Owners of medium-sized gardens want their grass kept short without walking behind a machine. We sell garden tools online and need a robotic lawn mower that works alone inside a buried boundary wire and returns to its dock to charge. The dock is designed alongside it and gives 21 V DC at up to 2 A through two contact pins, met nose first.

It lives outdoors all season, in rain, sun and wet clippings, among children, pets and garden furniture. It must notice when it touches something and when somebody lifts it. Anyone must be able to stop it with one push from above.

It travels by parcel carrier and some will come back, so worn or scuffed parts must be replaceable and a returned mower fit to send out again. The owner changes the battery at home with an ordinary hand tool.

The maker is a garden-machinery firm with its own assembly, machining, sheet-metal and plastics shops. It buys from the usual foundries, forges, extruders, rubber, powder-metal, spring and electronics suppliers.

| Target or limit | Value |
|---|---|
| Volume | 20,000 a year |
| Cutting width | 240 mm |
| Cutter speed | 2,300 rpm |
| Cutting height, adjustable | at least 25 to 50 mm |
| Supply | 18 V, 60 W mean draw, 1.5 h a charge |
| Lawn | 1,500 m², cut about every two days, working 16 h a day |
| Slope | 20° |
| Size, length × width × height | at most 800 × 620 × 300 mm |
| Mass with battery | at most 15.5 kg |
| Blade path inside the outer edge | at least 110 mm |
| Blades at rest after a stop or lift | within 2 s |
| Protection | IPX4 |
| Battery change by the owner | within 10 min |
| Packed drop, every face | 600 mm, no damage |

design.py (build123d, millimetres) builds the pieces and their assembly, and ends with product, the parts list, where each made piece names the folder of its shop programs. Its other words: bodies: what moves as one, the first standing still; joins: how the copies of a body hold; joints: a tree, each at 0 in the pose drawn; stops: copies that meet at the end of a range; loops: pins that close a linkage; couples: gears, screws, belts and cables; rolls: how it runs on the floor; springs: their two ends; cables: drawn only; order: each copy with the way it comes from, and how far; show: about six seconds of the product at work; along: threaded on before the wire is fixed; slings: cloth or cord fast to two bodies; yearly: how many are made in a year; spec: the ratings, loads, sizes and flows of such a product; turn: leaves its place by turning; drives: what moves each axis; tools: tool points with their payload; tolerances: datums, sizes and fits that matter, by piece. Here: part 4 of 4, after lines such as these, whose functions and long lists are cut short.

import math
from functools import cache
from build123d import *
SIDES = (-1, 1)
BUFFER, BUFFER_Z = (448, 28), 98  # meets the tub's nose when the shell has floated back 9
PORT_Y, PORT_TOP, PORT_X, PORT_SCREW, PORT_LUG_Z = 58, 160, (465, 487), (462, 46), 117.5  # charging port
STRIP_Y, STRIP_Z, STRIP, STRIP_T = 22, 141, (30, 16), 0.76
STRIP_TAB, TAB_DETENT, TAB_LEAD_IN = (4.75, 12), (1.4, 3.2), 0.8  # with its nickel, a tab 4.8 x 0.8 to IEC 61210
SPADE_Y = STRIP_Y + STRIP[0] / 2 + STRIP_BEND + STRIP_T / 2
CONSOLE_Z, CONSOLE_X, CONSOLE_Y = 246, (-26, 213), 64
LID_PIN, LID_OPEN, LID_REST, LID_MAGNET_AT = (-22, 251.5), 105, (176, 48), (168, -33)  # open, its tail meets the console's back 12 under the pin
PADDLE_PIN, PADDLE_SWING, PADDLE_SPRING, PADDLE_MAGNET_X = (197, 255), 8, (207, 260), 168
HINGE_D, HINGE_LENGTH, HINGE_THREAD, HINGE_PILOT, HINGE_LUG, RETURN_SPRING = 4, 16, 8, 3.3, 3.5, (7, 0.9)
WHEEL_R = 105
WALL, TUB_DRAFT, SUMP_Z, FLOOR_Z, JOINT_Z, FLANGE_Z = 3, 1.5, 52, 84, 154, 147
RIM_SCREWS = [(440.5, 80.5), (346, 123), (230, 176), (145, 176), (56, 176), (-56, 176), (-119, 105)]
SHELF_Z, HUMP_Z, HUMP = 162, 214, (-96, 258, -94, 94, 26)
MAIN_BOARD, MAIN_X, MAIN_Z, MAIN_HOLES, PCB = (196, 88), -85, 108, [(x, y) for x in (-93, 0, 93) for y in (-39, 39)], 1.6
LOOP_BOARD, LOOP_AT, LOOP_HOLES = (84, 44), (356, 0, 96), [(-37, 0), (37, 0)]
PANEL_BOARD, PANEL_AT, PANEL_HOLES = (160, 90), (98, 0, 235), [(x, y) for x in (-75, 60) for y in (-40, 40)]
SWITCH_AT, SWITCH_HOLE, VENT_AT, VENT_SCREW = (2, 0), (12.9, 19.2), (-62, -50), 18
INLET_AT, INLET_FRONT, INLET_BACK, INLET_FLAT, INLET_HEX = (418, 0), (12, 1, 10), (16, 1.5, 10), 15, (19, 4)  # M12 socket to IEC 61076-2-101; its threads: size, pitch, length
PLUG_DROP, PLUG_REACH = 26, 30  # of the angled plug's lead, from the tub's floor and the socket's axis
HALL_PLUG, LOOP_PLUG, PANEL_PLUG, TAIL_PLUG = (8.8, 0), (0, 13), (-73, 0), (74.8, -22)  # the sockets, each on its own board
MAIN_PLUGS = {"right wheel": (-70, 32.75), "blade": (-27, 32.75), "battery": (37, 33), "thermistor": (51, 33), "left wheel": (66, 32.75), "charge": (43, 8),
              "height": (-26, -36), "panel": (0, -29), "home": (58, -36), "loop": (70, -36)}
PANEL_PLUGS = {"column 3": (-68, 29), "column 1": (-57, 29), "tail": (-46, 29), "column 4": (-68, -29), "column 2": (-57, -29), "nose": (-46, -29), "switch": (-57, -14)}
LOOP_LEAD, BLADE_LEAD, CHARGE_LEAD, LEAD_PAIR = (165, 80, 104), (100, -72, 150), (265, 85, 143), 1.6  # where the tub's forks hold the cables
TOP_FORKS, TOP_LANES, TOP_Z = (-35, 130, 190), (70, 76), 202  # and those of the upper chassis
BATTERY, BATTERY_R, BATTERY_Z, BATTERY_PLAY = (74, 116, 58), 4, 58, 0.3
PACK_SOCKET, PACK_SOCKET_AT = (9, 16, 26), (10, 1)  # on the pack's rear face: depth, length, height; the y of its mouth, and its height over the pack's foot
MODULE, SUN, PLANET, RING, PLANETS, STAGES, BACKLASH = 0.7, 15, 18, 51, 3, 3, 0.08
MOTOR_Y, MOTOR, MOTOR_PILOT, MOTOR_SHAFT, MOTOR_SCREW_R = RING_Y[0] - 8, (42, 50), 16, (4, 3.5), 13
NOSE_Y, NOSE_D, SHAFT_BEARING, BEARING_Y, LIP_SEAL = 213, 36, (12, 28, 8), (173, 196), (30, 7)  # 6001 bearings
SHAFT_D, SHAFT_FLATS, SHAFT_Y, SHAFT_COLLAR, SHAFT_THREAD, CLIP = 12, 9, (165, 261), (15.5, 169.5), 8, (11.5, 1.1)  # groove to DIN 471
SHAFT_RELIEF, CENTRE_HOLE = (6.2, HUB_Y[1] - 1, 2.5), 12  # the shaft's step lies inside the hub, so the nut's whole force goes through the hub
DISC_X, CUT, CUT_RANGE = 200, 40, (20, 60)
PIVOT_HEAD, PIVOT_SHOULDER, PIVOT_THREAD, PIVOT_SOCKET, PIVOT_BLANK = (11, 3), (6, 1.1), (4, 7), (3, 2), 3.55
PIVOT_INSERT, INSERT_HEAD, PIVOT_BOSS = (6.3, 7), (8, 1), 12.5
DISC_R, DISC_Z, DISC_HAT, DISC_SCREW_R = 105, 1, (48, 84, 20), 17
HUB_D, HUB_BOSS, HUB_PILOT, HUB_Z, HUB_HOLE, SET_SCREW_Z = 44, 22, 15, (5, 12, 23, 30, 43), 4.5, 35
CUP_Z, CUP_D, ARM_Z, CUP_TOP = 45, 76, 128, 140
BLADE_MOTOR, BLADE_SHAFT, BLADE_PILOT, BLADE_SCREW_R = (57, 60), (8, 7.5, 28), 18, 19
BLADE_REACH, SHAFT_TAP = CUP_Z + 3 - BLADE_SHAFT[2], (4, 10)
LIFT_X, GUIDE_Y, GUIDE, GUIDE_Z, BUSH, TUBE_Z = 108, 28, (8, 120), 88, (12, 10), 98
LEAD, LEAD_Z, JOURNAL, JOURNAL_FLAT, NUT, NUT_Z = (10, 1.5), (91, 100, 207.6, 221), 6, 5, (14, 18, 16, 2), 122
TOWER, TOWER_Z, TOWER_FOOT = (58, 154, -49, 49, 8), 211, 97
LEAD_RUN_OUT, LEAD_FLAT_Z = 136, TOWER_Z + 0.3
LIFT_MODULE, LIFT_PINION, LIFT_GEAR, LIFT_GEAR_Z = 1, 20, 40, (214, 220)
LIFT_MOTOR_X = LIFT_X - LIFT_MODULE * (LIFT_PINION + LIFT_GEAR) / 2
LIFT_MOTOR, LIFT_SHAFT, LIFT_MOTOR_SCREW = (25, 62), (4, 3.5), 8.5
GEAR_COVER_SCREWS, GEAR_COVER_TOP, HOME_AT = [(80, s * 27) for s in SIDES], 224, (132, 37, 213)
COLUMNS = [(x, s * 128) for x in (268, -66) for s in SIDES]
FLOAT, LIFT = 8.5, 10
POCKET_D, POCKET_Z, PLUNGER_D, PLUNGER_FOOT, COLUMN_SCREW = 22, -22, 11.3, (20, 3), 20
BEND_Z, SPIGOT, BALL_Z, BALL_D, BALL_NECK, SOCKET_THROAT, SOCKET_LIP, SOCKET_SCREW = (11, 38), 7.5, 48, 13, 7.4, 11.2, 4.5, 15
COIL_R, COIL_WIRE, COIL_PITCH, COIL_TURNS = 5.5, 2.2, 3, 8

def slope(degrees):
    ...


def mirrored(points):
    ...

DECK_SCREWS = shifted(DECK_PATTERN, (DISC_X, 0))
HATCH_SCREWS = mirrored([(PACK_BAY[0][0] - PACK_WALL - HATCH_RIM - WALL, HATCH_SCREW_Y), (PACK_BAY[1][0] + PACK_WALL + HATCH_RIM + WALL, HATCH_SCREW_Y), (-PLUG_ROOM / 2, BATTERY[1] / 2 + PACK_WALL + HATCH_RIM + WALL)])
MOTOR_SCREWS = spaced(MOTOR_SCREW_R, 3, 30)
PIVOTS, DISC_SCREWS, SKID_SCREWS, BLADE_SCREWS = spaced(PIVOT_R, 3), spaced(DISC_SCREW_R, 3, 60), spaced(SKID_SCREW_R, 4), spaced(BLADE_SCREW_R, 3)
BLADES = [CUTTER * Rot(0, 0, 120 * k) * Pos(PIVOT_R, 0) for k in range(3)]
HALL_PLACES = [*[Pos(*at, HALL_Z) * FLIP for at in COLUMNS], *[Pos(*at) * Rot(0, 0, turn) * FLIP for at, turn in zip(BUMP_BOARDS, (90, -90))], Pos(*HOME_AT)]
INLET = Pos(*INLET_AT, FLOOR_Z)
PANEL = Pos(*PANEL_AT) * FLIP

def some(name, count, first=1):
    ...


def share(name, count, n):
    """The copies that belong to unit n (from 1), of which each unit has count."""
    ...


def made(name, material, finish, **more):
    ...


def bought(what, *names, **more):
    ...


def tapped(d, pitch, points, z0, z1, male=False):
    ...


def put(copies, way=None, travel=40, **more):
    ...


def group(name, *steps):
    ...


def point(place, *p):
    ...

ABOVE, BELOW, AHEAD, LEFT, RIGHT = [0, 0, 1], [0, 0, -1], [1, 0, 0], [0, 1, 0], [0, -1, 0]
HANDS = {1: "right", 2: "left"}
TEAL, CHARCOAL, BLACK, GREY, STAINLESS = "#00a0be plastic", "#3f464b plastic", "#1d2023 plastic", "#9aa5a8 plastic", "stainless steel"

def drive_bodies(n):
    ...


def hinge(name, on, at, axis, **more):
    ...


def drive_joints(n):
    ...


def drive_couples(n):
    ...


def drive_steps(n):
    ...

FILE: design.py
def caster_steps(n):
    halves, clips = share("Caster half", 2, n), share("Axle clip", 2, n)
    rings = lambda name, k: [f"{name} outer-{2 * n - 2 + k}", f"{name} inner-{2 * n - 2 + k}"]
    return [put(rings("Swivel bearing", 1), BELOW, 15), put(f"Swivel spacer-{n}", ABOVE, 25), put(rings("Swivel bearing", 2), ABOVE, 15),
            group(f"caster wheel {n}", put(halves[1]), put(halves[0], RIGHT, 10), put(share("Caster screw", 3, n), RIGHT, 25), put(rings("Caster bearing", 1), RIGHT, 12), put(rings("Caster bearing", 2), LEFT, 12)),
            group(f"caster {n}", put(f"Caster stem-{n}"), put(f"Stem collar-{n}", ABOVE, 50), put(f"Collar set screw-{n}", AHEAD, 8), put(clips[1], RIGHT, 42), put(f"@caster wheel {n}", RIGHT, 42), put(clips[0], RIGHT, 10)),
            put(f"@caster {n}", BELOW, 100), put(f"Stem clip-{n}", ABOVE, 10)]


def wheel_steps(n):
    out = (RIGHT, LEFT)[n - 1]
    return [group(f"wheel {n}", put(f"Wheel-{n}"), put(f"Tread-{n}", in_place="poured")), put(f"Drive washer-{n}", out, 50), put(f"@wheel {n}", out, 55),
            put(f"Wheel washer-{n}", out, 18), put(f"Hub spring washer-{n}", out, 15), put(f"Wheel nut-{n}", out, 15), put(f"Hub cap-{n}", out, 30)]


def column_joints(n):
    x, y = COLUMNS[n - 1]
    return [{"name": f"lift {n}", "type": "slide", "on": "chassis", "moves": f"plunger {n}", "at": [x, y, SHELF_Z], "axis": ABOVE, "range": [0, LIFT]},
            {"name": f"lean {n}", "type": "ball", "on": f"plunger {n}", "moves": f"column {n}", "at": [x, y, SHELF_Z + sum(BEND_Z) / 2], "axis": ABOVE,
             "range": {"tilt": [-LEAN, LEAN], "lean": [-LEAN, LEAN], "turn": [0, 0]}, "flexes": f"Bending spring-{n}"}]


def run(body, d, *corners):
    """The way of a cable through these corners, each rounded to a little over three diameters."""
    points = [Vector(*corner) for corner in corners]
    ways = [(b - a).normalized() for a, b in zip(points, points[1:])]
    marks = [(points[0], ways[0])]
    for corner, a, b in zip(points[1:], ways, ways[1:]):
        lead_in = 3.1 * max(d, 1) * slope(a.get_angle(b) / 2)
        marks += [(corner - a * lead_in, a), (corner + b * lead_in, b)]
    marks.append((points[-1], ways[-1]))
    return [[body, [round(v, 2) for v in at], [round(v, 3) for v in way]] for k, (at, way) in enumerate(marks) if not k or (at - marks[k - 1][0]).length > 0.5]


def cable(d, colour, *runs):
    return {"d": d, "finish": f"{colour} plastic", "through": [mark for marks in runs for mark in marks]}


def from_main(plug, mouth, turn_x, beside=0):
    """The first two corners of a cable: the mouth of its socket on the main board, and where it first turns."""
    y, z = MAIN_PLUGS[plug][0] + beside, MAIN_Z + MAIN_PLUGS[plug][1]
    return (MAIN_X + PCB + mouth, y, z), (turn_x, y, z)


def from_panel(plug, z, beside=0):
    """The same for a socket under the panel board, from which the cable drops to z."""
    x, y, mouth = point(PANEL, *PANEL_PLUGS[plug], PCB + PH)
    return (x, y + beside, mouth), (x, y + beside, z)


def along_hump(plug, lane, end_x, low):
    """A sensor cable runs through the forks under the hump's ceiling, and drops at their end."""
    mouth, turn = from_panel(plug, TOP_Z)
    return mouth, turn, (turn[0], lane, TOP_Z), (end_x, lane, TOP_Z), (end_x, lane, low)


def column_cable(n):
    x, y = COLUMNS[n - 1]
    side, end_x, lane = math.copysign(1, y), *((235, TOP_LANES[1]) if x > 0 else (x + HALL_PLUG[0], TOP_LANES[0]))
    return cable(3, "grey", run("chassis", 3, *along_hump(f"column {n}", side * lane, end_x, 152), (end_x, side * 100, 152), (end_x, side * 100, 116), *into_hall(n, 116)))


def into_battery(plug, mouth, beside, d, colour, lane, loop, socket):
    """A lead drops through the slot in the bay's ceiling, and lies in a loop behind the pack: that lets the pack out until its plugs are in the open."""
    (start, turn), x, (y, z) = from_main(plug, mouth, -62, beside), -(BATTERY[0] + PACK_SOCKET[0]) / 2, loop
    end = BATTERY_Z + PACK_SOCKET_AT[1] + socket
    return cable(d, colour, run("chassis", d, start, turn, (x, lane, turn[2]), (x, lane, z), (x, y, z), (x, y, end), (x, PACK_SOCKET_AT[0], end)))


def into_hall(n, below):
    x, y, z = point(HALL_PLACES[n - 1], *HALL_PLUG, PCB + PH)
    return (x, y, below), (x, y, z)


def charge_leads(s):
    """One pole: from the main board to the socket in the tub's floor, and from its plug, with slack, to the strip in the shell."""
    (x, _), (_, lane, z), y, colour, spade_x = INLET_AT, CHARGE_LEAD, LEAD_PAIR * s, "red" if s < 0 else "black", PORT_X[0] - 6
    inside = run("chassis", 2, *from_main("charge", PH, RISER_X, y), (RISER_X, 49 + y, 133), (35, 49 + y, 133), (80, lane + y, z), (275, lane + y, z), (330, y, 128), (x, y, 128), (x, y, FLOOR_Z + INLET_BACK[2]))
    plug = run("chassis", 2, point(INLET, PLUG_REACH, y, -PLUG_DROP), point(INLET, PLUG_REACH + 6, y, -PLUG_DROP))
    shell = run("shell", 2, (spade_x, s * (BUFFER[1] + 5), BUFFER_Z), (spade_x, s * (BUFFER[1] + 5), 125), (spade_x, s * SPADE_Y, 133), (spade_x, s * SPADE_Y, STRIP_Z - STRIP_TAB[0] / 2))
    return cable(2, colour, inside), cable(2, colour, plug, shell)


PH, MINI_FIT, XT60, XT60_PITCH = 5, 11, 16, 7.2  # how high a cable leaves its socket
RISER_X = -65  # where cables rise between the main board and the battery's bay
MOTOR_LEAD_Y, CUP_LEAD_X = MOTOR_Y - MOTOR[1] + 8, DISC_X - 10
LEAN = round(math.degrees(math.asin(FLOAT / (BALL_Z - sum(BEND_Z) / 2))))
BALLS = [[*at, SHELF_Z + BALL_Z] for at in COLUMNS]
EVERY = (1, 2, 3, 4)

product = {
    "name": "Robotic lawn mower",
    "yearly": 20000,
    "pieces": {
        **made("Top cover", "ASA", TEAL), **made("Skirt", "PP", CHARCOAL), **made("Roof", "ASA", BLACK), **made("Rear guard", "ASA", CHARCOAL),
        **made("Bumper", "rubber EPDM", "black rubber"), **made("Charging port", "ASA", CHARCOAL), **made("Charging strip", "phosphor bronze", "nickel"),
        **made("Column socket", "TPU", BLACK), **made("Lid", "ASA", "#2b2f33 plastic"), **made("Stop paddle", "ASA", BLACK),
        **made("Paddle spring", "stainless steel 304", STAINLESS),
        **made("Lower chassis", "PA6-GF30", BLACK), **made("Upper chassis", "PA6-GF30", BLACK), **made("Chassis seal", "foam", "black rubber"),
        **made("Handle", "PA6-GF30", BLACK), **made("Vent cover", "PP-GF30", BLACK), **made("Board holder", "PP-GF30", BLACK),
        **made("Battery hatch", "PA6-GF30", BLACK), **made("Hatch seal", "foam", "black rubber"),
        **made("Main board", "FR4", "green plastic"), **made("Panel board", "FR4", "green plastic"), **made("Loop board", "FR4", "green plastic"), **made("Hall board", "FR4", "green plastic"),
        **made("Drive bracket", "PA6-GF30", BLACK), **made("Motor adapter", "PA6-GF30", BLACK),
        **made("Ring gear", "sintered steel", "steel"), **made("Planet", "sintered steel", "steel"), **made("Motor pinion", "sintered steel", "steel"),
        **made("Sun carrier", "sintered steel", "steel"), **made("Output carrier", "sintered steel", "steel"),
        **made("Wheel shaft", "stainless steel 303", STAINLESS, threads=tapped(SHAFT_THREAD, 1.25, [(0, 0)], SHAFT_Y[1], sum(SHAFT_RELIEF[1:]), True)),
        **made("Drive washer", "stainless steel 430", STAINLESS), **made("Wheel", "PA6-GF30", GREY), **made("Tread", "TPU", "black rubber"), **made("Hub cap", "ASA", GREY),
        **made("Caster stem", "stainless steel 304", STAINLESS), **made("Caster half", "PA6-GF30", BLACK),
        **made("Motor cup", "PA6-GF30", BLACK), **made("Bellows", "rubber EPDM", "black rubber"), **made("Bellows ring", "PA6-GF30", BLACK),
        **made("Disc hub", "aluminium 6061-T6", "aluminium"), **made("Disc", "PA6-GF30", BLACK), **made("Blade", "stainless steel 420", STAINLESS),
        **made("Pivot screw", "bolt steel 23MnB4", "zinc steel", threads=tapped(4, 0.7, [(0, 0)], PIVOT_SHOULDER[1] + PIVOT_THREAD[1], PIVOT_SHOULDER[1] + 0.7, True)),
        **made("Skid hub", "PA6-GF30", BLACK), **made("Skid plate", "aluminium 5052-H32", "aluminium"),
        **made("Height tower", "PA6-GF30", BLACK), **made("Gear cover", "PP-GF30", BLACK), **made("Height gear", "acetal (POM)", "white plastic"), **made("Height pinion", "PA6", "white plastic"),
        **made("Lead screw", "stainless steel 303", STAINLESS, threads=tapped(*LEAD, [(0, 0)], LEAD_Z[2], LEAD_RUN_OUT, True)),
        **made("Lead nut", "brass C360", "brass", threads=tapped(*LEAD, [(0, 0)], 0, NUT[2])),
        **made("Plunger", "PA6", "white plastic"), **made("Column cap", "PA6-GF30", BLACK), **made("Column head", "PA6-GF30", BLACK), **made("Column boot", "rubber EPDM", "black rubber"),
        **made("Bending spring", "stainless spring steel 301", STAINLESS), **made("Preload spring", "stainless steel 304", STAINLESS),

        **bought("TAPPING 2.9x9.5", "Vent screw", "Main board screw", "Loop board screw", "Hall board screw", "Panel board screw", "Caster screw", "Skid screw", "Gear cover screw",
                 "Column screw", "Strip screw", "Port screw", "Roof screw", finish=STAINLESS),
        **bought("TAPPING 4.2x13", "Handle screw", "Bellows screw", "Tower screw", "Cover screw", "Guard screw", "Socket screw", finish=STAINLESS),
        **bought("TAPPING 4.2x38", "Corner screw", finish=STAINLESS),
        **bought("TAPPING 4.8x16", "Chassis screw", "Bracket screw", finish=STAINLESS),
        **bought("ISO4762 M3x45 thread lock", "Tie screw"), **bought("ISO4762 M3x8 thread lock", "Wheel motor screw"), **bought("ISO7380 M3x8 thread lock", "Height motor screw"),
        **bought("ISO4762 M4x8 thread lock", "Blade motor screw", finish=STAINLESS), **bought("ISO7380 M4x10 thread lock", "Disc screw", "Hatch screw", finish=STAINLESS),
        **bought("ISO4762 M4x30 thread lock", "Skid centre screw", finish=STAINLESS), **bought("ISO4026 M5x8 thread lock", "Hub set screw", finish=STAINLESS),
        **bought("ISO7040 M8", "Wheel nut", finish=STAINLESS), **bought("large washer ISO 7093 M4, stainless", "Skid washer", finish=STAINLESS, material="stainless steel 304"),
        **bought("large washer ISO 7093 M8, stainless", "Wheel washer", finish=STAINLESS, material="stainless steel 304"),
        **bought("disc spring DIN 2093 20 x 8.2 x 1, stainless", "Hub spring washer", finish=STAINLESS, material="stainless spring steel 301"),
        **bought("INSERT M3x6", "Bracket insert"), **bought("INSERT M4x6", "Hatch insert"),
        **bought("headed insert M4 for plastics, knurled brass, 6.3 x 8", "Disc insert", finish="brass", material="brass C360", threads=tapped(PIVOT_THREAD[0], 0.7, [(0, 0)], 0, PIVOT_INSERT[1] + INSERT_HEAD[1])),
        **bought("headless shank screw DIN 427 M4 x 16, stainless", "Hinge screw", finish=STAINLESS, material="stainless steel 304", threads=tapped(HINGE_D, -0.7, [(0, 0)], HINGE_LENGTH - HINGE_THREAD, HINGE_LENGTH, True)),
        **bought("hardened dowel pin ISO 8734 4 x 12", "Planet pin", finish="steel", material="bearing steel 100Cr6"),
        **bought("hardened dowel pin ISO 8734 3 x 30", "Centre pin", finish="steel", material="bearing steel 100Cr6"),
        **bought("ball bearing 6001-2RS, 12 x 28 x 8", "Shaft bearing outer", "Shaft bearing inner", finish="steel", material="bearing steel 100Cr6"),
        **bought("ball bearing 608-2RS, 8 x 22 x 7", "Swivel bearing outer", "Swivel bearing inner", "Caster bearing outer", "Caster bearing inner", "Skid bearing outer", "Skid bearing inner", finish="steel", material="bearing steel 100Cr6"),
        **bought("ORING 62x1.5", "Bracket seal"), **bought("ORING 46x1.5", "Motor seal"), **bought("ORING 24x1.5", "Column seal"),
        **bought("MAGNET 6x3", "Lift magnet", "Home magnet", "Catch magnet"), **bought("MAGNET 8x4", "Collision magnet"), **bought("MAGNET 10x5", "Stop magnet", "Lid magnet"),
        **bought("rocker switch 21 x 15, snap-in, 16 A 24 V DC, IP65 with panel gasket", "Main switch", finish=BLACK, grams=6),
        **bought("foam pad 60 x 20 x 6, self-adhesive", "Battery pad", finish="black rubber", material="foam"),
        **bought("shaft seal 12 x 30 x 7, NBR", "Lip seal", finish="black rubber", material="rubber NBR", grams=5),
        **bought("circlip DIN 471 12 x 1", "Circlip", finish="blackened steel", material="spring steel", flexible=True),
        **bought("push-on retaining clip 8 mm, stainless", "Stem clip", "Axle clip", finish=STAINLESS, material="stainless spring steel 301"),
        **bought("shaft collar DIN 705 A8, stainless", "Stem collar", finish=STAINLESS, material="stainless steel 303", threads=[{"male": False, "d": 4, "pitch": 0.7, "from": [8, 0, -4.2], "to": [3.4, 0, -4.2]}]),
        **bought("ISO4026 M4x5 thread lock", "Collar set screw", finish=STAINLESS), **bought("spacer sleeve 8.2 x 12 x 15, stainless", "Swivel spacer", finish=STAINLESS, material="stainless steel 303"),
        **bought("ground shaft 8 h6 x 120, hardened stainless", "Guide rod", finish=STAINLESS, material="stainless steel 420"),
        **bought("bronze bush 8 x 12 x 10, knurled outside for plastics", "Guide bush", finish="bronze", material="phosphor bronze"),
        **bought("ear clamp 80 x 5, stainless", "Cuff clamp", finish=STAINLESS, material="stainless steel 304"),
        **bought("vent patch 16, self-adhesive, membrane on a polyester backing", "Vent membrane", finish="white plastic", material="PET", grams=0.2),
        **bought("M12 panel socket, A-coded, 2 poles, 4 A, IP67, with flange gasket and leads", "Charge socket", finish="nickel", grams=16,
                 threads=tapped(*INLET_BACK[:2], [(0, 0)], INLET_BACK[2], 0, True) + tapped(*INLET_FRONT[:2], [(0, 0)], -INLET_HEX[1] - INLET_FRONT[2], -INLET_HEX[1], True)),
        **bought("flat nut M16 x 1.5, nickel-plated brass", "Socket nut", finish="nickel", material="brass C360", threads=tapped(*INLET_BACK[:2], [(0, 0)], 0, 3)),
        **bought("M12 angled plug, A-coded, 2 poles, 4 A, IP67, moulded on its leads", "Charge plug", finish=BLACK, grams=14,
                 threads=tapped(*INLET_FRONT[:2], [(0, 0)], -INLET_HEX[1] - 2, -INLET_HEX[1] - INLET_FRONT[2])),
        **bought("brushless motor 42 x 50, 18 V 35 W, 4000 rpm, 0.08 N m, with Hall encoder", "Wheel motor", finish="aluminium", grams=270, threads=tapped(3, 0.5, MOTOR_SCREWS, 0, -6.5)),
        **bought("brushless motor 42 x 50, 18 V 35 W, 4000 rpm, 0.08 N m, with Hall encoder", "Wheel rotor", finish="steel", grams=90),
        **bought("brushless motor 57 x 60, 18 V 80 W, 2300 rpm, 0.3 N m, with Hall encoder and sealed shaft, its end tapped M4", "Blade motor", finish="aluminium", grams=520, threads=tapped(4, 0.7, BLADE_SCREWS, 0, -6.5)),
        **bought("brushless motor 57 x 60, 18 V 80 W, 2300 rpm, 0.3 N m, with Hall encoder and sealed shaft, its end tapped M4", "Blade rotor", finish="steel", grams=200,
                 threads=tapped(SHAFT_TAP[0], 0.7, [(0, 0)], BLADE_REACH, BLADE_REACH - SHAFT_TAP[1])),
        **bought("geared DC motor 25 x 62, 18 V 3 W, 240 rpm, 0.1 N m, with encoder and suppression capacitors", "Height motor", finish="steel", grams=95, threads=tapped(3, 0.5, mirrored([(0, LIFT_MOTOR_SCREW)]), 0, -6.5)),
        **bought("geared DC motor 25 x 62, 18 V 3 W, 240 rpm, 0.1 N m, with encoder and suppression capacitors", "Height motor shaft", finish="steel", grams=4),
        **bought("Li-ion battery pack 18 V 5 Ah, 5S2P, with BMS protection and thermistor", "Battery", finish="#23508c plastic", grams=680),
        **bought("LCD module 128 x 64, 3.3 V, SPI, with backlight", "Display", finish="#7f9484 plastic", grams=30),
        **bought("membrane keypad, 20 keys, self-adhesive, with clear window", "Keypad", finish="#55595e plastic", material="PET", grams=16),
    },
    "bodies": {
        "chassis": ["Lower chassis-1"],
        **drive_bodies(1), **drive_bodies(2),
        "cutter": ["Motor cup-1", "Motor seal-1", "Blade motor-1", *some("Blade motor screw", 3), "Bellows-1", "Cuff clamp-1", *some("Guide bush", 4), "Lead nut-1", "Home magnet-1"],
        "disc": ["Blade rotor-1", "Disc hub-1", "Hub set screw-1", "Disc-1", *some("Disc screw", 3), *some("Disc insert", 3), *some("Pivot screw", 3), "Skid bearing inner-1", "Skid washer-1", "Skid centre screw-1"],
        **{f"blade {n}": [f"Blade-{n}"] for n in (1, 2, 3)},
        "skid": ["Skid hub-1", "Skid plate-1", *some("Skid screw", 4), "Skid bearing outer-1"],
        "lead screw": ["Lead screw-1", "Height gear-1"],
        "height pinion": ["Height motor shaft-1", "Height pinion-1"],
        "lid": ["Lid-1", "Catch magnet-1", "Lid magnet-1"],
        "stop": ["Stop paddle-1", "Stop magnet-1"],
        **{f"plunger {n}": [f"Plunger-{n}", f"Lift magnet-{n}", f"Bending spring-{n}"] for n in EVERY},
        **{f"column {n}": [f"Column head-{n}"] for n in EVERY},
        "shell": ["Skirt-1", "Top cover-1", "Roof-1", "Rear guard-1", "Bumper-1", "Charging port-1", *some("Collision magnet", 2), *some("Charging strip", 2), *some("Strip screw", 2), *some("Port screw", 2),
                  *some("Cover screw", 10), *some("Guard screw", 4), *some("Corner screw", 2), *some("Roof screw", 8), *some("Column socket", 4), *some("Socket screw", 8)],
    },
    "joins": [
        *[[f"{a}-{n}", f"{b}-{n}", how] for n in HANDS for a, b, how in (
            ("Tread", "Wheel", "overmould"), ("Hub cap", "Wheel", "snap"), ("Wheel", "Wheel shaft", "press"), ("Motor pinion", "Wheel rotor", "glue"), ("Centre pin", "Wheel shaft", "press"),
            ("Lip seal", "Drive bracket", "press"), ("Stem clip", "Caster stem", "clamp"))],
        *[[copy, f"{host}-{n}", how] for n in HANDS for name, count, host, how in (
            ("Bracket insert", 3, "Drive bracket", "press"), ("Shaft bearing outer", 2, "Drive bracket", "press"), ("Shaft bearing inner", 2, "Wheel shaft", "press"),
            ("Axle clip", 2, "Caster stem", "clamp")) for copy in share(name, count, n)],
        *[[copy, carrier, "press"] for n in HANDS for k, carrier in enumerate([*share("Sun carrier", 2, n), f"Output carrier-{n}"]) for copy in share("Planet pin", PLANETS, STAGES * (n - 1) + k + 1)],
        *[[f"Caster bearing outer-{n}", f"Caster half-{n}", "press"] for n in EVERY],
        *[[copy, host, "press"] for name, count, host in (("Swivel bearing outer", 4, "Lower chassis-1"), ("Guide rod", 2, "Lower chassis-1"), ("Guide bush", 4, "Motor cup-1"), ("Lead nut", 1, "Motor cup-1"),
                                                          ("Hatch insert", len(HATCH_SCREWS), "Lower chassis-1"), ("Disc insert", 3, "Disc-1"), ("Skid bearing outer", 1, "Skid hub-1"),
                                                          ("Height gear", 1, "Lead screw-1"), ("Height pinion", 1, "Height motor shaft-1"))
          for copy in some(name, count)],
        *[[f"{a}-{n}", f"{b}-{n}", "press"] for n in EVERY for a, b in (("Column boot", "Column cap"), ("Column boot", "Column head"), ("Bending spring", "Plunger"), ("Bending spring", "Column head"))],
        ["Bumper-1", "Skirt-1", "snap"], ["Main switch-1", "Upper chassis-1", "snap"], ["Cuff clamp-1", "Bellows-1", "clamp"],
        *[[f"Lift magnet-{n}", f"Plunger-{n}", "glue"] for n in EVERY], *[[magnet, "Roof-1", "glue"] for magnet in some("Collision magnet", 2)],
        ["Home magnet-1", "Motor cup-1", "glue"], ["Stop magnet-1", "Stop paddle-1", "glue"], ["Lid magnet-1", "Lid-1", "glue"],
        ["Catch magnet-1", "Lid-1", "glue"], ["Catch magnet-2", "Upper chassis-1", "glue"], ["Battery pad-1", "Battery-1", "glue"], ["Hatch seal-1", "Lower chassis-1", "glue"],
        ["Keypad-1", "Upper chassis-1", "glue"], ["Vent membrane-1", "Upper chassis-1", "glue"],
        ["Display-1", "Panel board-1", "glue"],  # it lies on adhesive tape, and its eight pins are soldered in
    ],
    "joints": [
        *drive_joints(1), *drive_joints(2),
        {"name": "height", "type": "slide", "on": "chassis", "moves": "cutter", "at": [LIFT_X, 0, CUT + NUT_Z], "axis": ABOVE, "range": [h - CUT for h in CUT_RANGE]},
        hinge("lead screw", "chassis", [LIFT_X, 0, TOWER_Z], ABOVE), hinge("height pinion", "chassis", [LIFT_MOTOR_X, 0, TOWER_Z], ABOVE),
        hinge("disc", "cutter", [DISC_X, 0, CUT + CUP_Z], ABOVE), hinge("skid", "disc", [DISC_X, 0, CUT + HUB_Z[0]], ABOVE),
        *[hinge(f"blade {n}", "disc", point(blade, 0, 0, 0), ABOVE) for n, blade in enumerate(BLADES, 1)],
        hinge("lid", "chassis", [LID_PIN[0], 0, LID_PIN[1]], RIGHT, range=[0, LID_OPEN], holds_by="hand"),  # the catch magnets keep it shut, and its weight keeps it open
        hinge("stop", "chassis", [PADDLE_PIN[0], 0, PADDLE_PIN[1]], LEFT, range=[0, PADDLE_SWING]),
        *[joint for n in EVERY for joint in column_joints(n)],
        # The shell floats 8.5 each way on its columns, and is then stopped by its buffer, the handle and the roof's two tubes, not by the joints
        {"name": "shell", "type": "ball", "on": "column 1", "moves": "shell", "at": BALLS[0], "axis": ABOVE, "range": {"tilt": [-LEAN, LEAN], "lean": [-LEAN, LEAN], "turn": [-1, 1]}},
    ],
    "loops": [{"between": ["shell", f"column {n}"], "type": "ball", "at": BALLS[n - 1], "axis": ABOVE} for n in EVERY[1:]],
    "couples": [
        *drive_couples(1), *drive_couples(2),
        {"follows": "lead screw", "drive": "height", "ratio": -360 / LEAD[1], "between": ["Lead screw-1", "Lead nut-1"]},
        {"follows": "height pinion", "drive": "lead screw", "ratio": -LIFT_GEAR / LIFT_PINION, "between": ["Height pinion-1", "Height gear-1"]},
    ],
    "stops": [
        {"joint": "height", "at": CUT_RANGE[0] - CUT, "between": ["Motor cup-1", "Lower chassis-1"]}, {"joint": "height", "at": CUT_RANGE[1] - CUT, "between": ["Motor cup-1", "Height tower-1"]},
        *[{"joint": name, "at": at, "between": [copy, "Upper chassis-1"]} for name, copy, end in (("lid", "Lid-1", LID_OPEN), ("stop", "Stop paddle-1", PADDLE_SWING)) for at in (0, end)],
        *[{"joint": f"lift {n}", "at": at, "between": [f"Plunger-{n}", other]} for n in EVERY for at, other in ((0, "Upper chassis-1"), (LIFT, f"Column cap-{n}"))],
    ],
    "springs": [
        {"copy": "Paddle spring-1", "from": ["chassis", [PADDLE_SPRING[0], 0, CONSOLE_Z]], "to": ["stop", [PADDLE_SPRING[0], 0, PADDLE_SPRING[1]]]},
        *[{"copy": f"Preload spring-{n}", "from": [f"plunger {n}", [*at, SHELF_Z + POCKET_Z + PLUNGER_FOOT[1]]], "to": ["chassis", [*at, SHELF_Z]]} for n, at in zip(EVERY, COLUMNS)],
    ],
    "slings": [["Bellows-1", "cutter", "chassis"], *[[f"Column boot-{n}", "chassis", f"column {n}"] for n in EVERY]],
    "drives": [
        *[{"joint": f"{hand} wheel", "by": [f"Wheel motor-{n}", f"Wheel rotor-{n}"], "rated": 4.8, "peak": 8, "speed": 252} for n, hand in HANDS.items()],
        {"joint": "disc", "by": ["Blade motor-1", "Blade rotor-1"], "rated": 0.3, "peak": 0.6, "speed": 13800},
        {"joint": "height", "by": ["Height motor-1", "Height motor shaft-1"], "rated": 50, "peak": 120, "speed": 3},
    ],
    "tools": [{"on": "Disc-1", "at": [DISC_X, 0, CUT + DISC_HAT[2]], "payload_kg": 0}],
    "rolls": {"along": AHEAD, "wheels": [*[[f"{hand} wheel", f"Tread-{n}"] for n, hand in HANDS.items()], *[[f"{hand} caster", *share("Caster half", 2, n)] for n, hand in HANDS.items()]]},

    # Rails: 18 V, 10 A rated and 18.1 A peak, from the battery through an XT60 plug, a 20 A fuse and two MOSFETs, whose gates the main switch works;
    #   5 V, 0.5 A from the step-down converter; 3.3 V, 0.3 A from its regulator. The pack's thermistor has a cable of its own.
    #   21 V, 2 A from the dock through the charging strips, the M12 plug, a 3 A fuse, a diode, a shunt and a MOSFET that is off unless the controller turns it on.
    # Wheel motors (4.3 A peak) and blade motor (9 A peak): three BTN8982 half-bridges each; their Hall encoders (5 V) share the 8-core motor cables.
    # Height motor (held to 0.5 A) and its encoder: DRV8871, 6-core cable. Home sensor: 3-core cable. Front loop sensors: 4-core cable. Rear loop and tilt sensor: on the main board.
    # Four column sensors and two collision sensors: a 3-core cable each to the panel board, which also has the main switch, keypad, display, buzzer, two stop sensors and the lid's sensor.
    #   One 20-core ribbon joins it to the main board; its fold lets the upper chassis rise 250, to be plugged in or laid aside.
    # Stop paddle, lid and column sensors: each on a core of the ribbon, to the controller and to a latch that cuts all four drives at once and holds them off until the controller sets it again.
    # Brake: with the latch dropped, the bridges short all windings; six MOSFETs keep the wheel motors shorted when the mower is switched off or the battery is flat.
    "cables": [
        into_battery("battery", XT60, -XT60_PITCH / 2, 3.5, "red", 26, (-40, 107), 5), into_battery("battery", XT60, XT60_PITCH / 2, 3.5, "black", 33, (-34, 102), 5 + XT60_PITCH),
        into_battery("thermistor", PH, 0, 2.5, "grey", 40, (-28, 97), 21),
        *[cable(1.3, "red", run("chassis", 1.3, *from_panel("switch", 214 + 2 * s, s), (25, 19 + s, 214 + 2 * s), (SWITCH_AT[0], 3.5 * s, 214 + 2 * s), (SWITCH_AT[0], 3.5 * s, CONSOLE_Z - 17))) for s in SIDES],
        *[lead for s in SIDES for lead in charge_leads(s)],
        *[cable(6, "black", run("chassis", 6, *from_main(f"{hand} wheel", MINI_FIT, -58), (-30, s * MOTOR_LEAD_Y, 146), (0, s * MOTOR_LEAD_Y, 146), (0, s * MOTOR_LEAD_Y, WHEEL_R + MOTOR[0] / 2))) for s, hand in zip(SIDES, HANDS.values())],
        cable(6, "black", run("chassis", 6, *from_main("blade", MINI_FIT, -40), (50, *BLADE_LEAD[1:]), (110, *BLADE_LEAD[1:])),
              run("cutter", 6, (CUP_LEAD_X, -24, CUT + CUP_TOP + 14), (CUP_LEAD_X, 0, CUT + CUP_TOP + 14), (CUP_LEAD_X, 0, CUT + CUP_Z + 3 + BLADE_MOTOR[1]))),
        cable(4, "grey", run("chassis", 4, *from_main("height", PH, RISER_X), (RISER_X, -20, 128), (25, -20, 128), (52, 0, 128), (LIFT_MOTOR_X, 0, 128), (LIFT_MOTOR_X, 0, TOWER_Z - WALL - LIFT_MOTOR[1]))),
        *[column_cable(n) for n in EVERY],
        cable(3, "grey", run("chassis", 3, *along_hump("nose", TOP_LANES[0], 228, 150), (320, HALL_PLUG[0], 150), (360, HALL_PLUG[0], 139), *into_hall(5, 139))),
        cable(3, "grey", run("chassis", 3, *from_panel("tail", 190), *into_hall(6, 190))),
        cable(3, "grey", run("chassis", 3, *from_main("home", PH, RISER_X), (RISER_X, 57, 168), (HOME_AT[0] + HALL_PLUG[0], 57, 168), (HOME_AT[0] + HALL_PLUG[0], 57, 229.5), *into_hall(7, 229.5))),
        cable(3, "grey", run("chassis", 3, *from_main("loop", PH, 30), (58, MAIN_PLUGS["loop"][0], LOOP_LEAD[2]), (90, *LOOP_LEAD[1:]), (255, *LOOP_LEAD[1:]), (300, LOOP_PLUG[1], 118),
                             (LOOP_AT[0], LOOP_PLUG[1], 118), (LOOP_AT[0], LOOP_PLUG[1], LOOP_AT[2] + PCB + PH))),
        cable(1, "grey", run("chassis", 2, *from_main("panel", 8, RISER_X), (RISER_X, 0, 150), (48, 0, 150), (48, 0, 164), (-45, 0, 164), (-45, 0, 178), (PANEL_AT[0] + PANEL_PLUG[0], 0, 178), point(PANEL, *PANEL_PLUG, PCB + 8))),
        cable(0.3, "white", run("chassis", 0.3, (148.5, 0, CONSOLE_Z), (148.5, 0, 239), (168, -TAIL_PLUG[1], 239), (184, -TAIL_PLUG[1], 239), (184, -TAIL_PLUG[1], 232.6), point(PANEL, TAIL_PLUG[0] + 2, TAIL_PLUG[1], PCB + 0.8))),
    ],
    "order": [
        put("Lower chassis-1"), put(some("Hatch insert", len(HATCH_SCREWS)), BELOW, 10), put("Hatch seal-1", BELOW, 10), put("Charge socket-1", BELOW, 15), put("Socket nut-1", ABOVE, 12),
        put(some("Guide rod", 2), ABOVE, 70),
        group("cutter", put("Motor cup-1"), put(["Guide bush-1", "Guide bush-3", "Lead nut-1"], BELOW, 20), put(["Guide bush-2", "Guide bush-4", "Home magnet-1"], ABOVE, 15),
              put("Motor seal-1", ABOVE, 100), put(["Blade motor-1", "Blade rotor-1"], ABOVE, 120), put(some("Blade motor screw", 3), BELOW, 15), put("Disc hub-1", BELOW, 25), put("Hub set screw-1", AHEAD, 12),
              put("Lead screw-1", BELOW, 70), group("bellows", put("Bellows-1"), put("Bellows ring-1", ABOVE, 10)), put("@bellows", BELOW, 110), put("Cuff clamp-1", BELOW, 60)),
        put("@cutter", ABOVE, 170), put(some("Bellows screw", len(DECK_SCREWS)), ABOVE, 20),
        group("tower", put("Height tower-1"), put(["Height motor-1", "Height motor shaft-1"], BELOW, 120), put(some("Height motor screw", 2), ABOVE, 12), put("Height pinion-1", ABOVE, 12)),
        put("@tower", ABOVE, 130), put(some("Tower screw", 4), ABOVE, 20), put("Height gear-1", ABOVE, 12), put("Gear cover-1", ABOVE, 15), put(some("Gear cover screw", 2), ABOVE, 12),
        put("Hall board-7", ABOVE, 15), put(share("Hall board screw", 2, 7), ABOVE, 12),
        *drive_steps(1), *drive_steps(2),
        group("main board", put("Board holder-1"), put("Main board-1", AHEAD, 10), put(some("Main board screw", len(MAIN_HOLES)), AHEAD, 12)), put("@main board", ABOVE, 110),
        put("Loop board-1", ABOVE, 70), put(some("Loop board screw", 2), ABOVE, 12),
        *caster_steps(1), *caster_steps(2),
        put("Chassis seal-1", ABOVE, 80),
        *[group(f"column {n}", put(f"Plunger-{n}"), put(f"Lift magnet-{n}", BELOW, 6), put(f"Preload spring-{n}", ABOVE, 45), put(f"Column cap-{n}", ABOVE, 35), put(f"Column seal-{n}", BELOW, 30),
                *[put(f"{name}-{n}", ABOVE, 3 * COIL_PITCH, lead=COIL_PITCH, at=BALLS[n - 1]) for name in ("Bending spring", "Column head")], put(f"Column boot-{n}", ABOVE, 55)) for n in EVERY],
        group("panel", put("Panel board-1"), put("Display-1", ABOVE, 10)),
        group("top", put("Upper chassis-1"), put("Catch magnet-2", BELOW, 10), put("Keypad-1", ABOVE, 15), put("Main switch-1", ABOVE, 22), put("Vent membrane-1", ABOVE, 10),
              put("Vent cover-1", ABOVE, 10), put(some("Vent screw", 2), ABOVE, 12), put("@panel", BELOW, 100), put(some("Panel board screw", len(PANEL_HOLES)), BELOW, 12),
              put(some("Hall board", 6), BELOW, 20), put(some("Hall board screw", 12), BELOW, 12), *[put(f"@column {n}", ABOVE, 30) for n in EVERY], put(some("Column screw", 8), ABOVE, 12)),
        put("@top", ABOVE, 110), put(some("Chassis screw", 2 * len(RIM_SCREWS)), ABOVE, 20),
        put("Handle-1", BELOW, 25), put(some("Handle screw", 4), BELOW, 30),
        *wheel_steps(1), *wheel_steps(2),
        group("disc", put("Disc-1"), put(some("Disc insert", 3), ABOVE, 10), put(some("Blade", 3), BELOW, 10), put(some("Pivot screw", 3), BELOW, 12)),
        put("@disc", BELOW, 40), put(some("Disc screw", 3), BELOW, 30),
        group("skid", put("Skid hub-1"), put(["Skid bearing outer-1", "Skid bearing inner-1"], BELOW, 10), put("Skid plate-1", BELOW, 10), put(some("Skid screw", 4), BELOW, 12)),
        put("@skid", BELOW, 25), put("Skid washer-1", BELOW, 10), put("Skid centre screw-1", BELOW, 35),
        group("port", put("Charging port-1"), put(some("Charging strip", 2), AHEAD, 40), put(some("Strip screw", 2), AHEAD, 36)),
        group("cover", put("Top cover-1"), put(some("Column socket", 4), BELOW, 20), put(some("Socket screw", 8), BELOW, 12), put("Roof-1", ABOVE, 80), put(some("Roof screw", 8), BELOW, 12), put(some("Collision magnet", 2), BELOW, 10)),
        group("shell", put("Skirt-1"), put("Bumper-1", AHEAD, 160), put("Rear guard-1", BELOW, 140), put(some("Guard screw", 4), BELOW, 16), put(some("Corner screw", 2), BELOW, 42), put("@port", ABOVE, 20), put(some("Port screw", 2), BELOW, 12),
              put("@cover", ABOVE, 140), put(some("Cover screw", 10), BELOW, 70)),
        put("@shell", ABOVE, 230), put("Charge plug-1", BELOW, 15),
        put("Paddle spring-1", ABOVE, 15), group("paddle", put("Stop paddle-1"), put("Stop magnet-1", BELOW, 8)), put("@paddle", ABOVE, 25),
        group("lid", put("Lid-1"), put(["Catch magnet-1", "Lid magnet-1"], BELOW, 8)), put("@lid", ABOVE, 25),
        put(["Hinge screw-1", "Hinge screw-3"], RIGHT, 20), put(["Hinge screw-2", "Hinge screw-4"], LEFT, 20),
        group("battery", put("Battery-1"), put("Battery pad-1", ABOVE, 5)), put("@battery", BELOW, 85), put("Battery hatch-1", BELOW, 25), put(some("Hatch screw", len(HATCH_SCREWS)), BELOW, 15),
    ],
    "show": [
        {"move": {"lid": LID_OPEN}, "seconds": 0.7}, {"move": {"lid": 0, "height": -10}, "seconds": 0.9},
        {"move": {"roll": 500, "disc": 2880}, "seconds": 2.6, "steady": True},
        {"move": {"stop": PADDLE_SWING}, "seconds": 0.4}, {"move": {"stop": 0, "height": 20}, "seconds": 1.2},
    ],
    "tolerances": {"Wheel shaft": {"features": [{"at": [SHAFT_D / 2, 0, BEARING_Y[0] + SHAFT_BEARING[2] / 2], "size": "js6"}]}},  # the one seat of both bearings
    "spec": {"size": [700, 560, 270], "grams": 13700, "volts": 18, "watts": 60, "ip": 44, "run_hours": 1.5, "use": "garden, outdoor", "rpm": 2300},
}
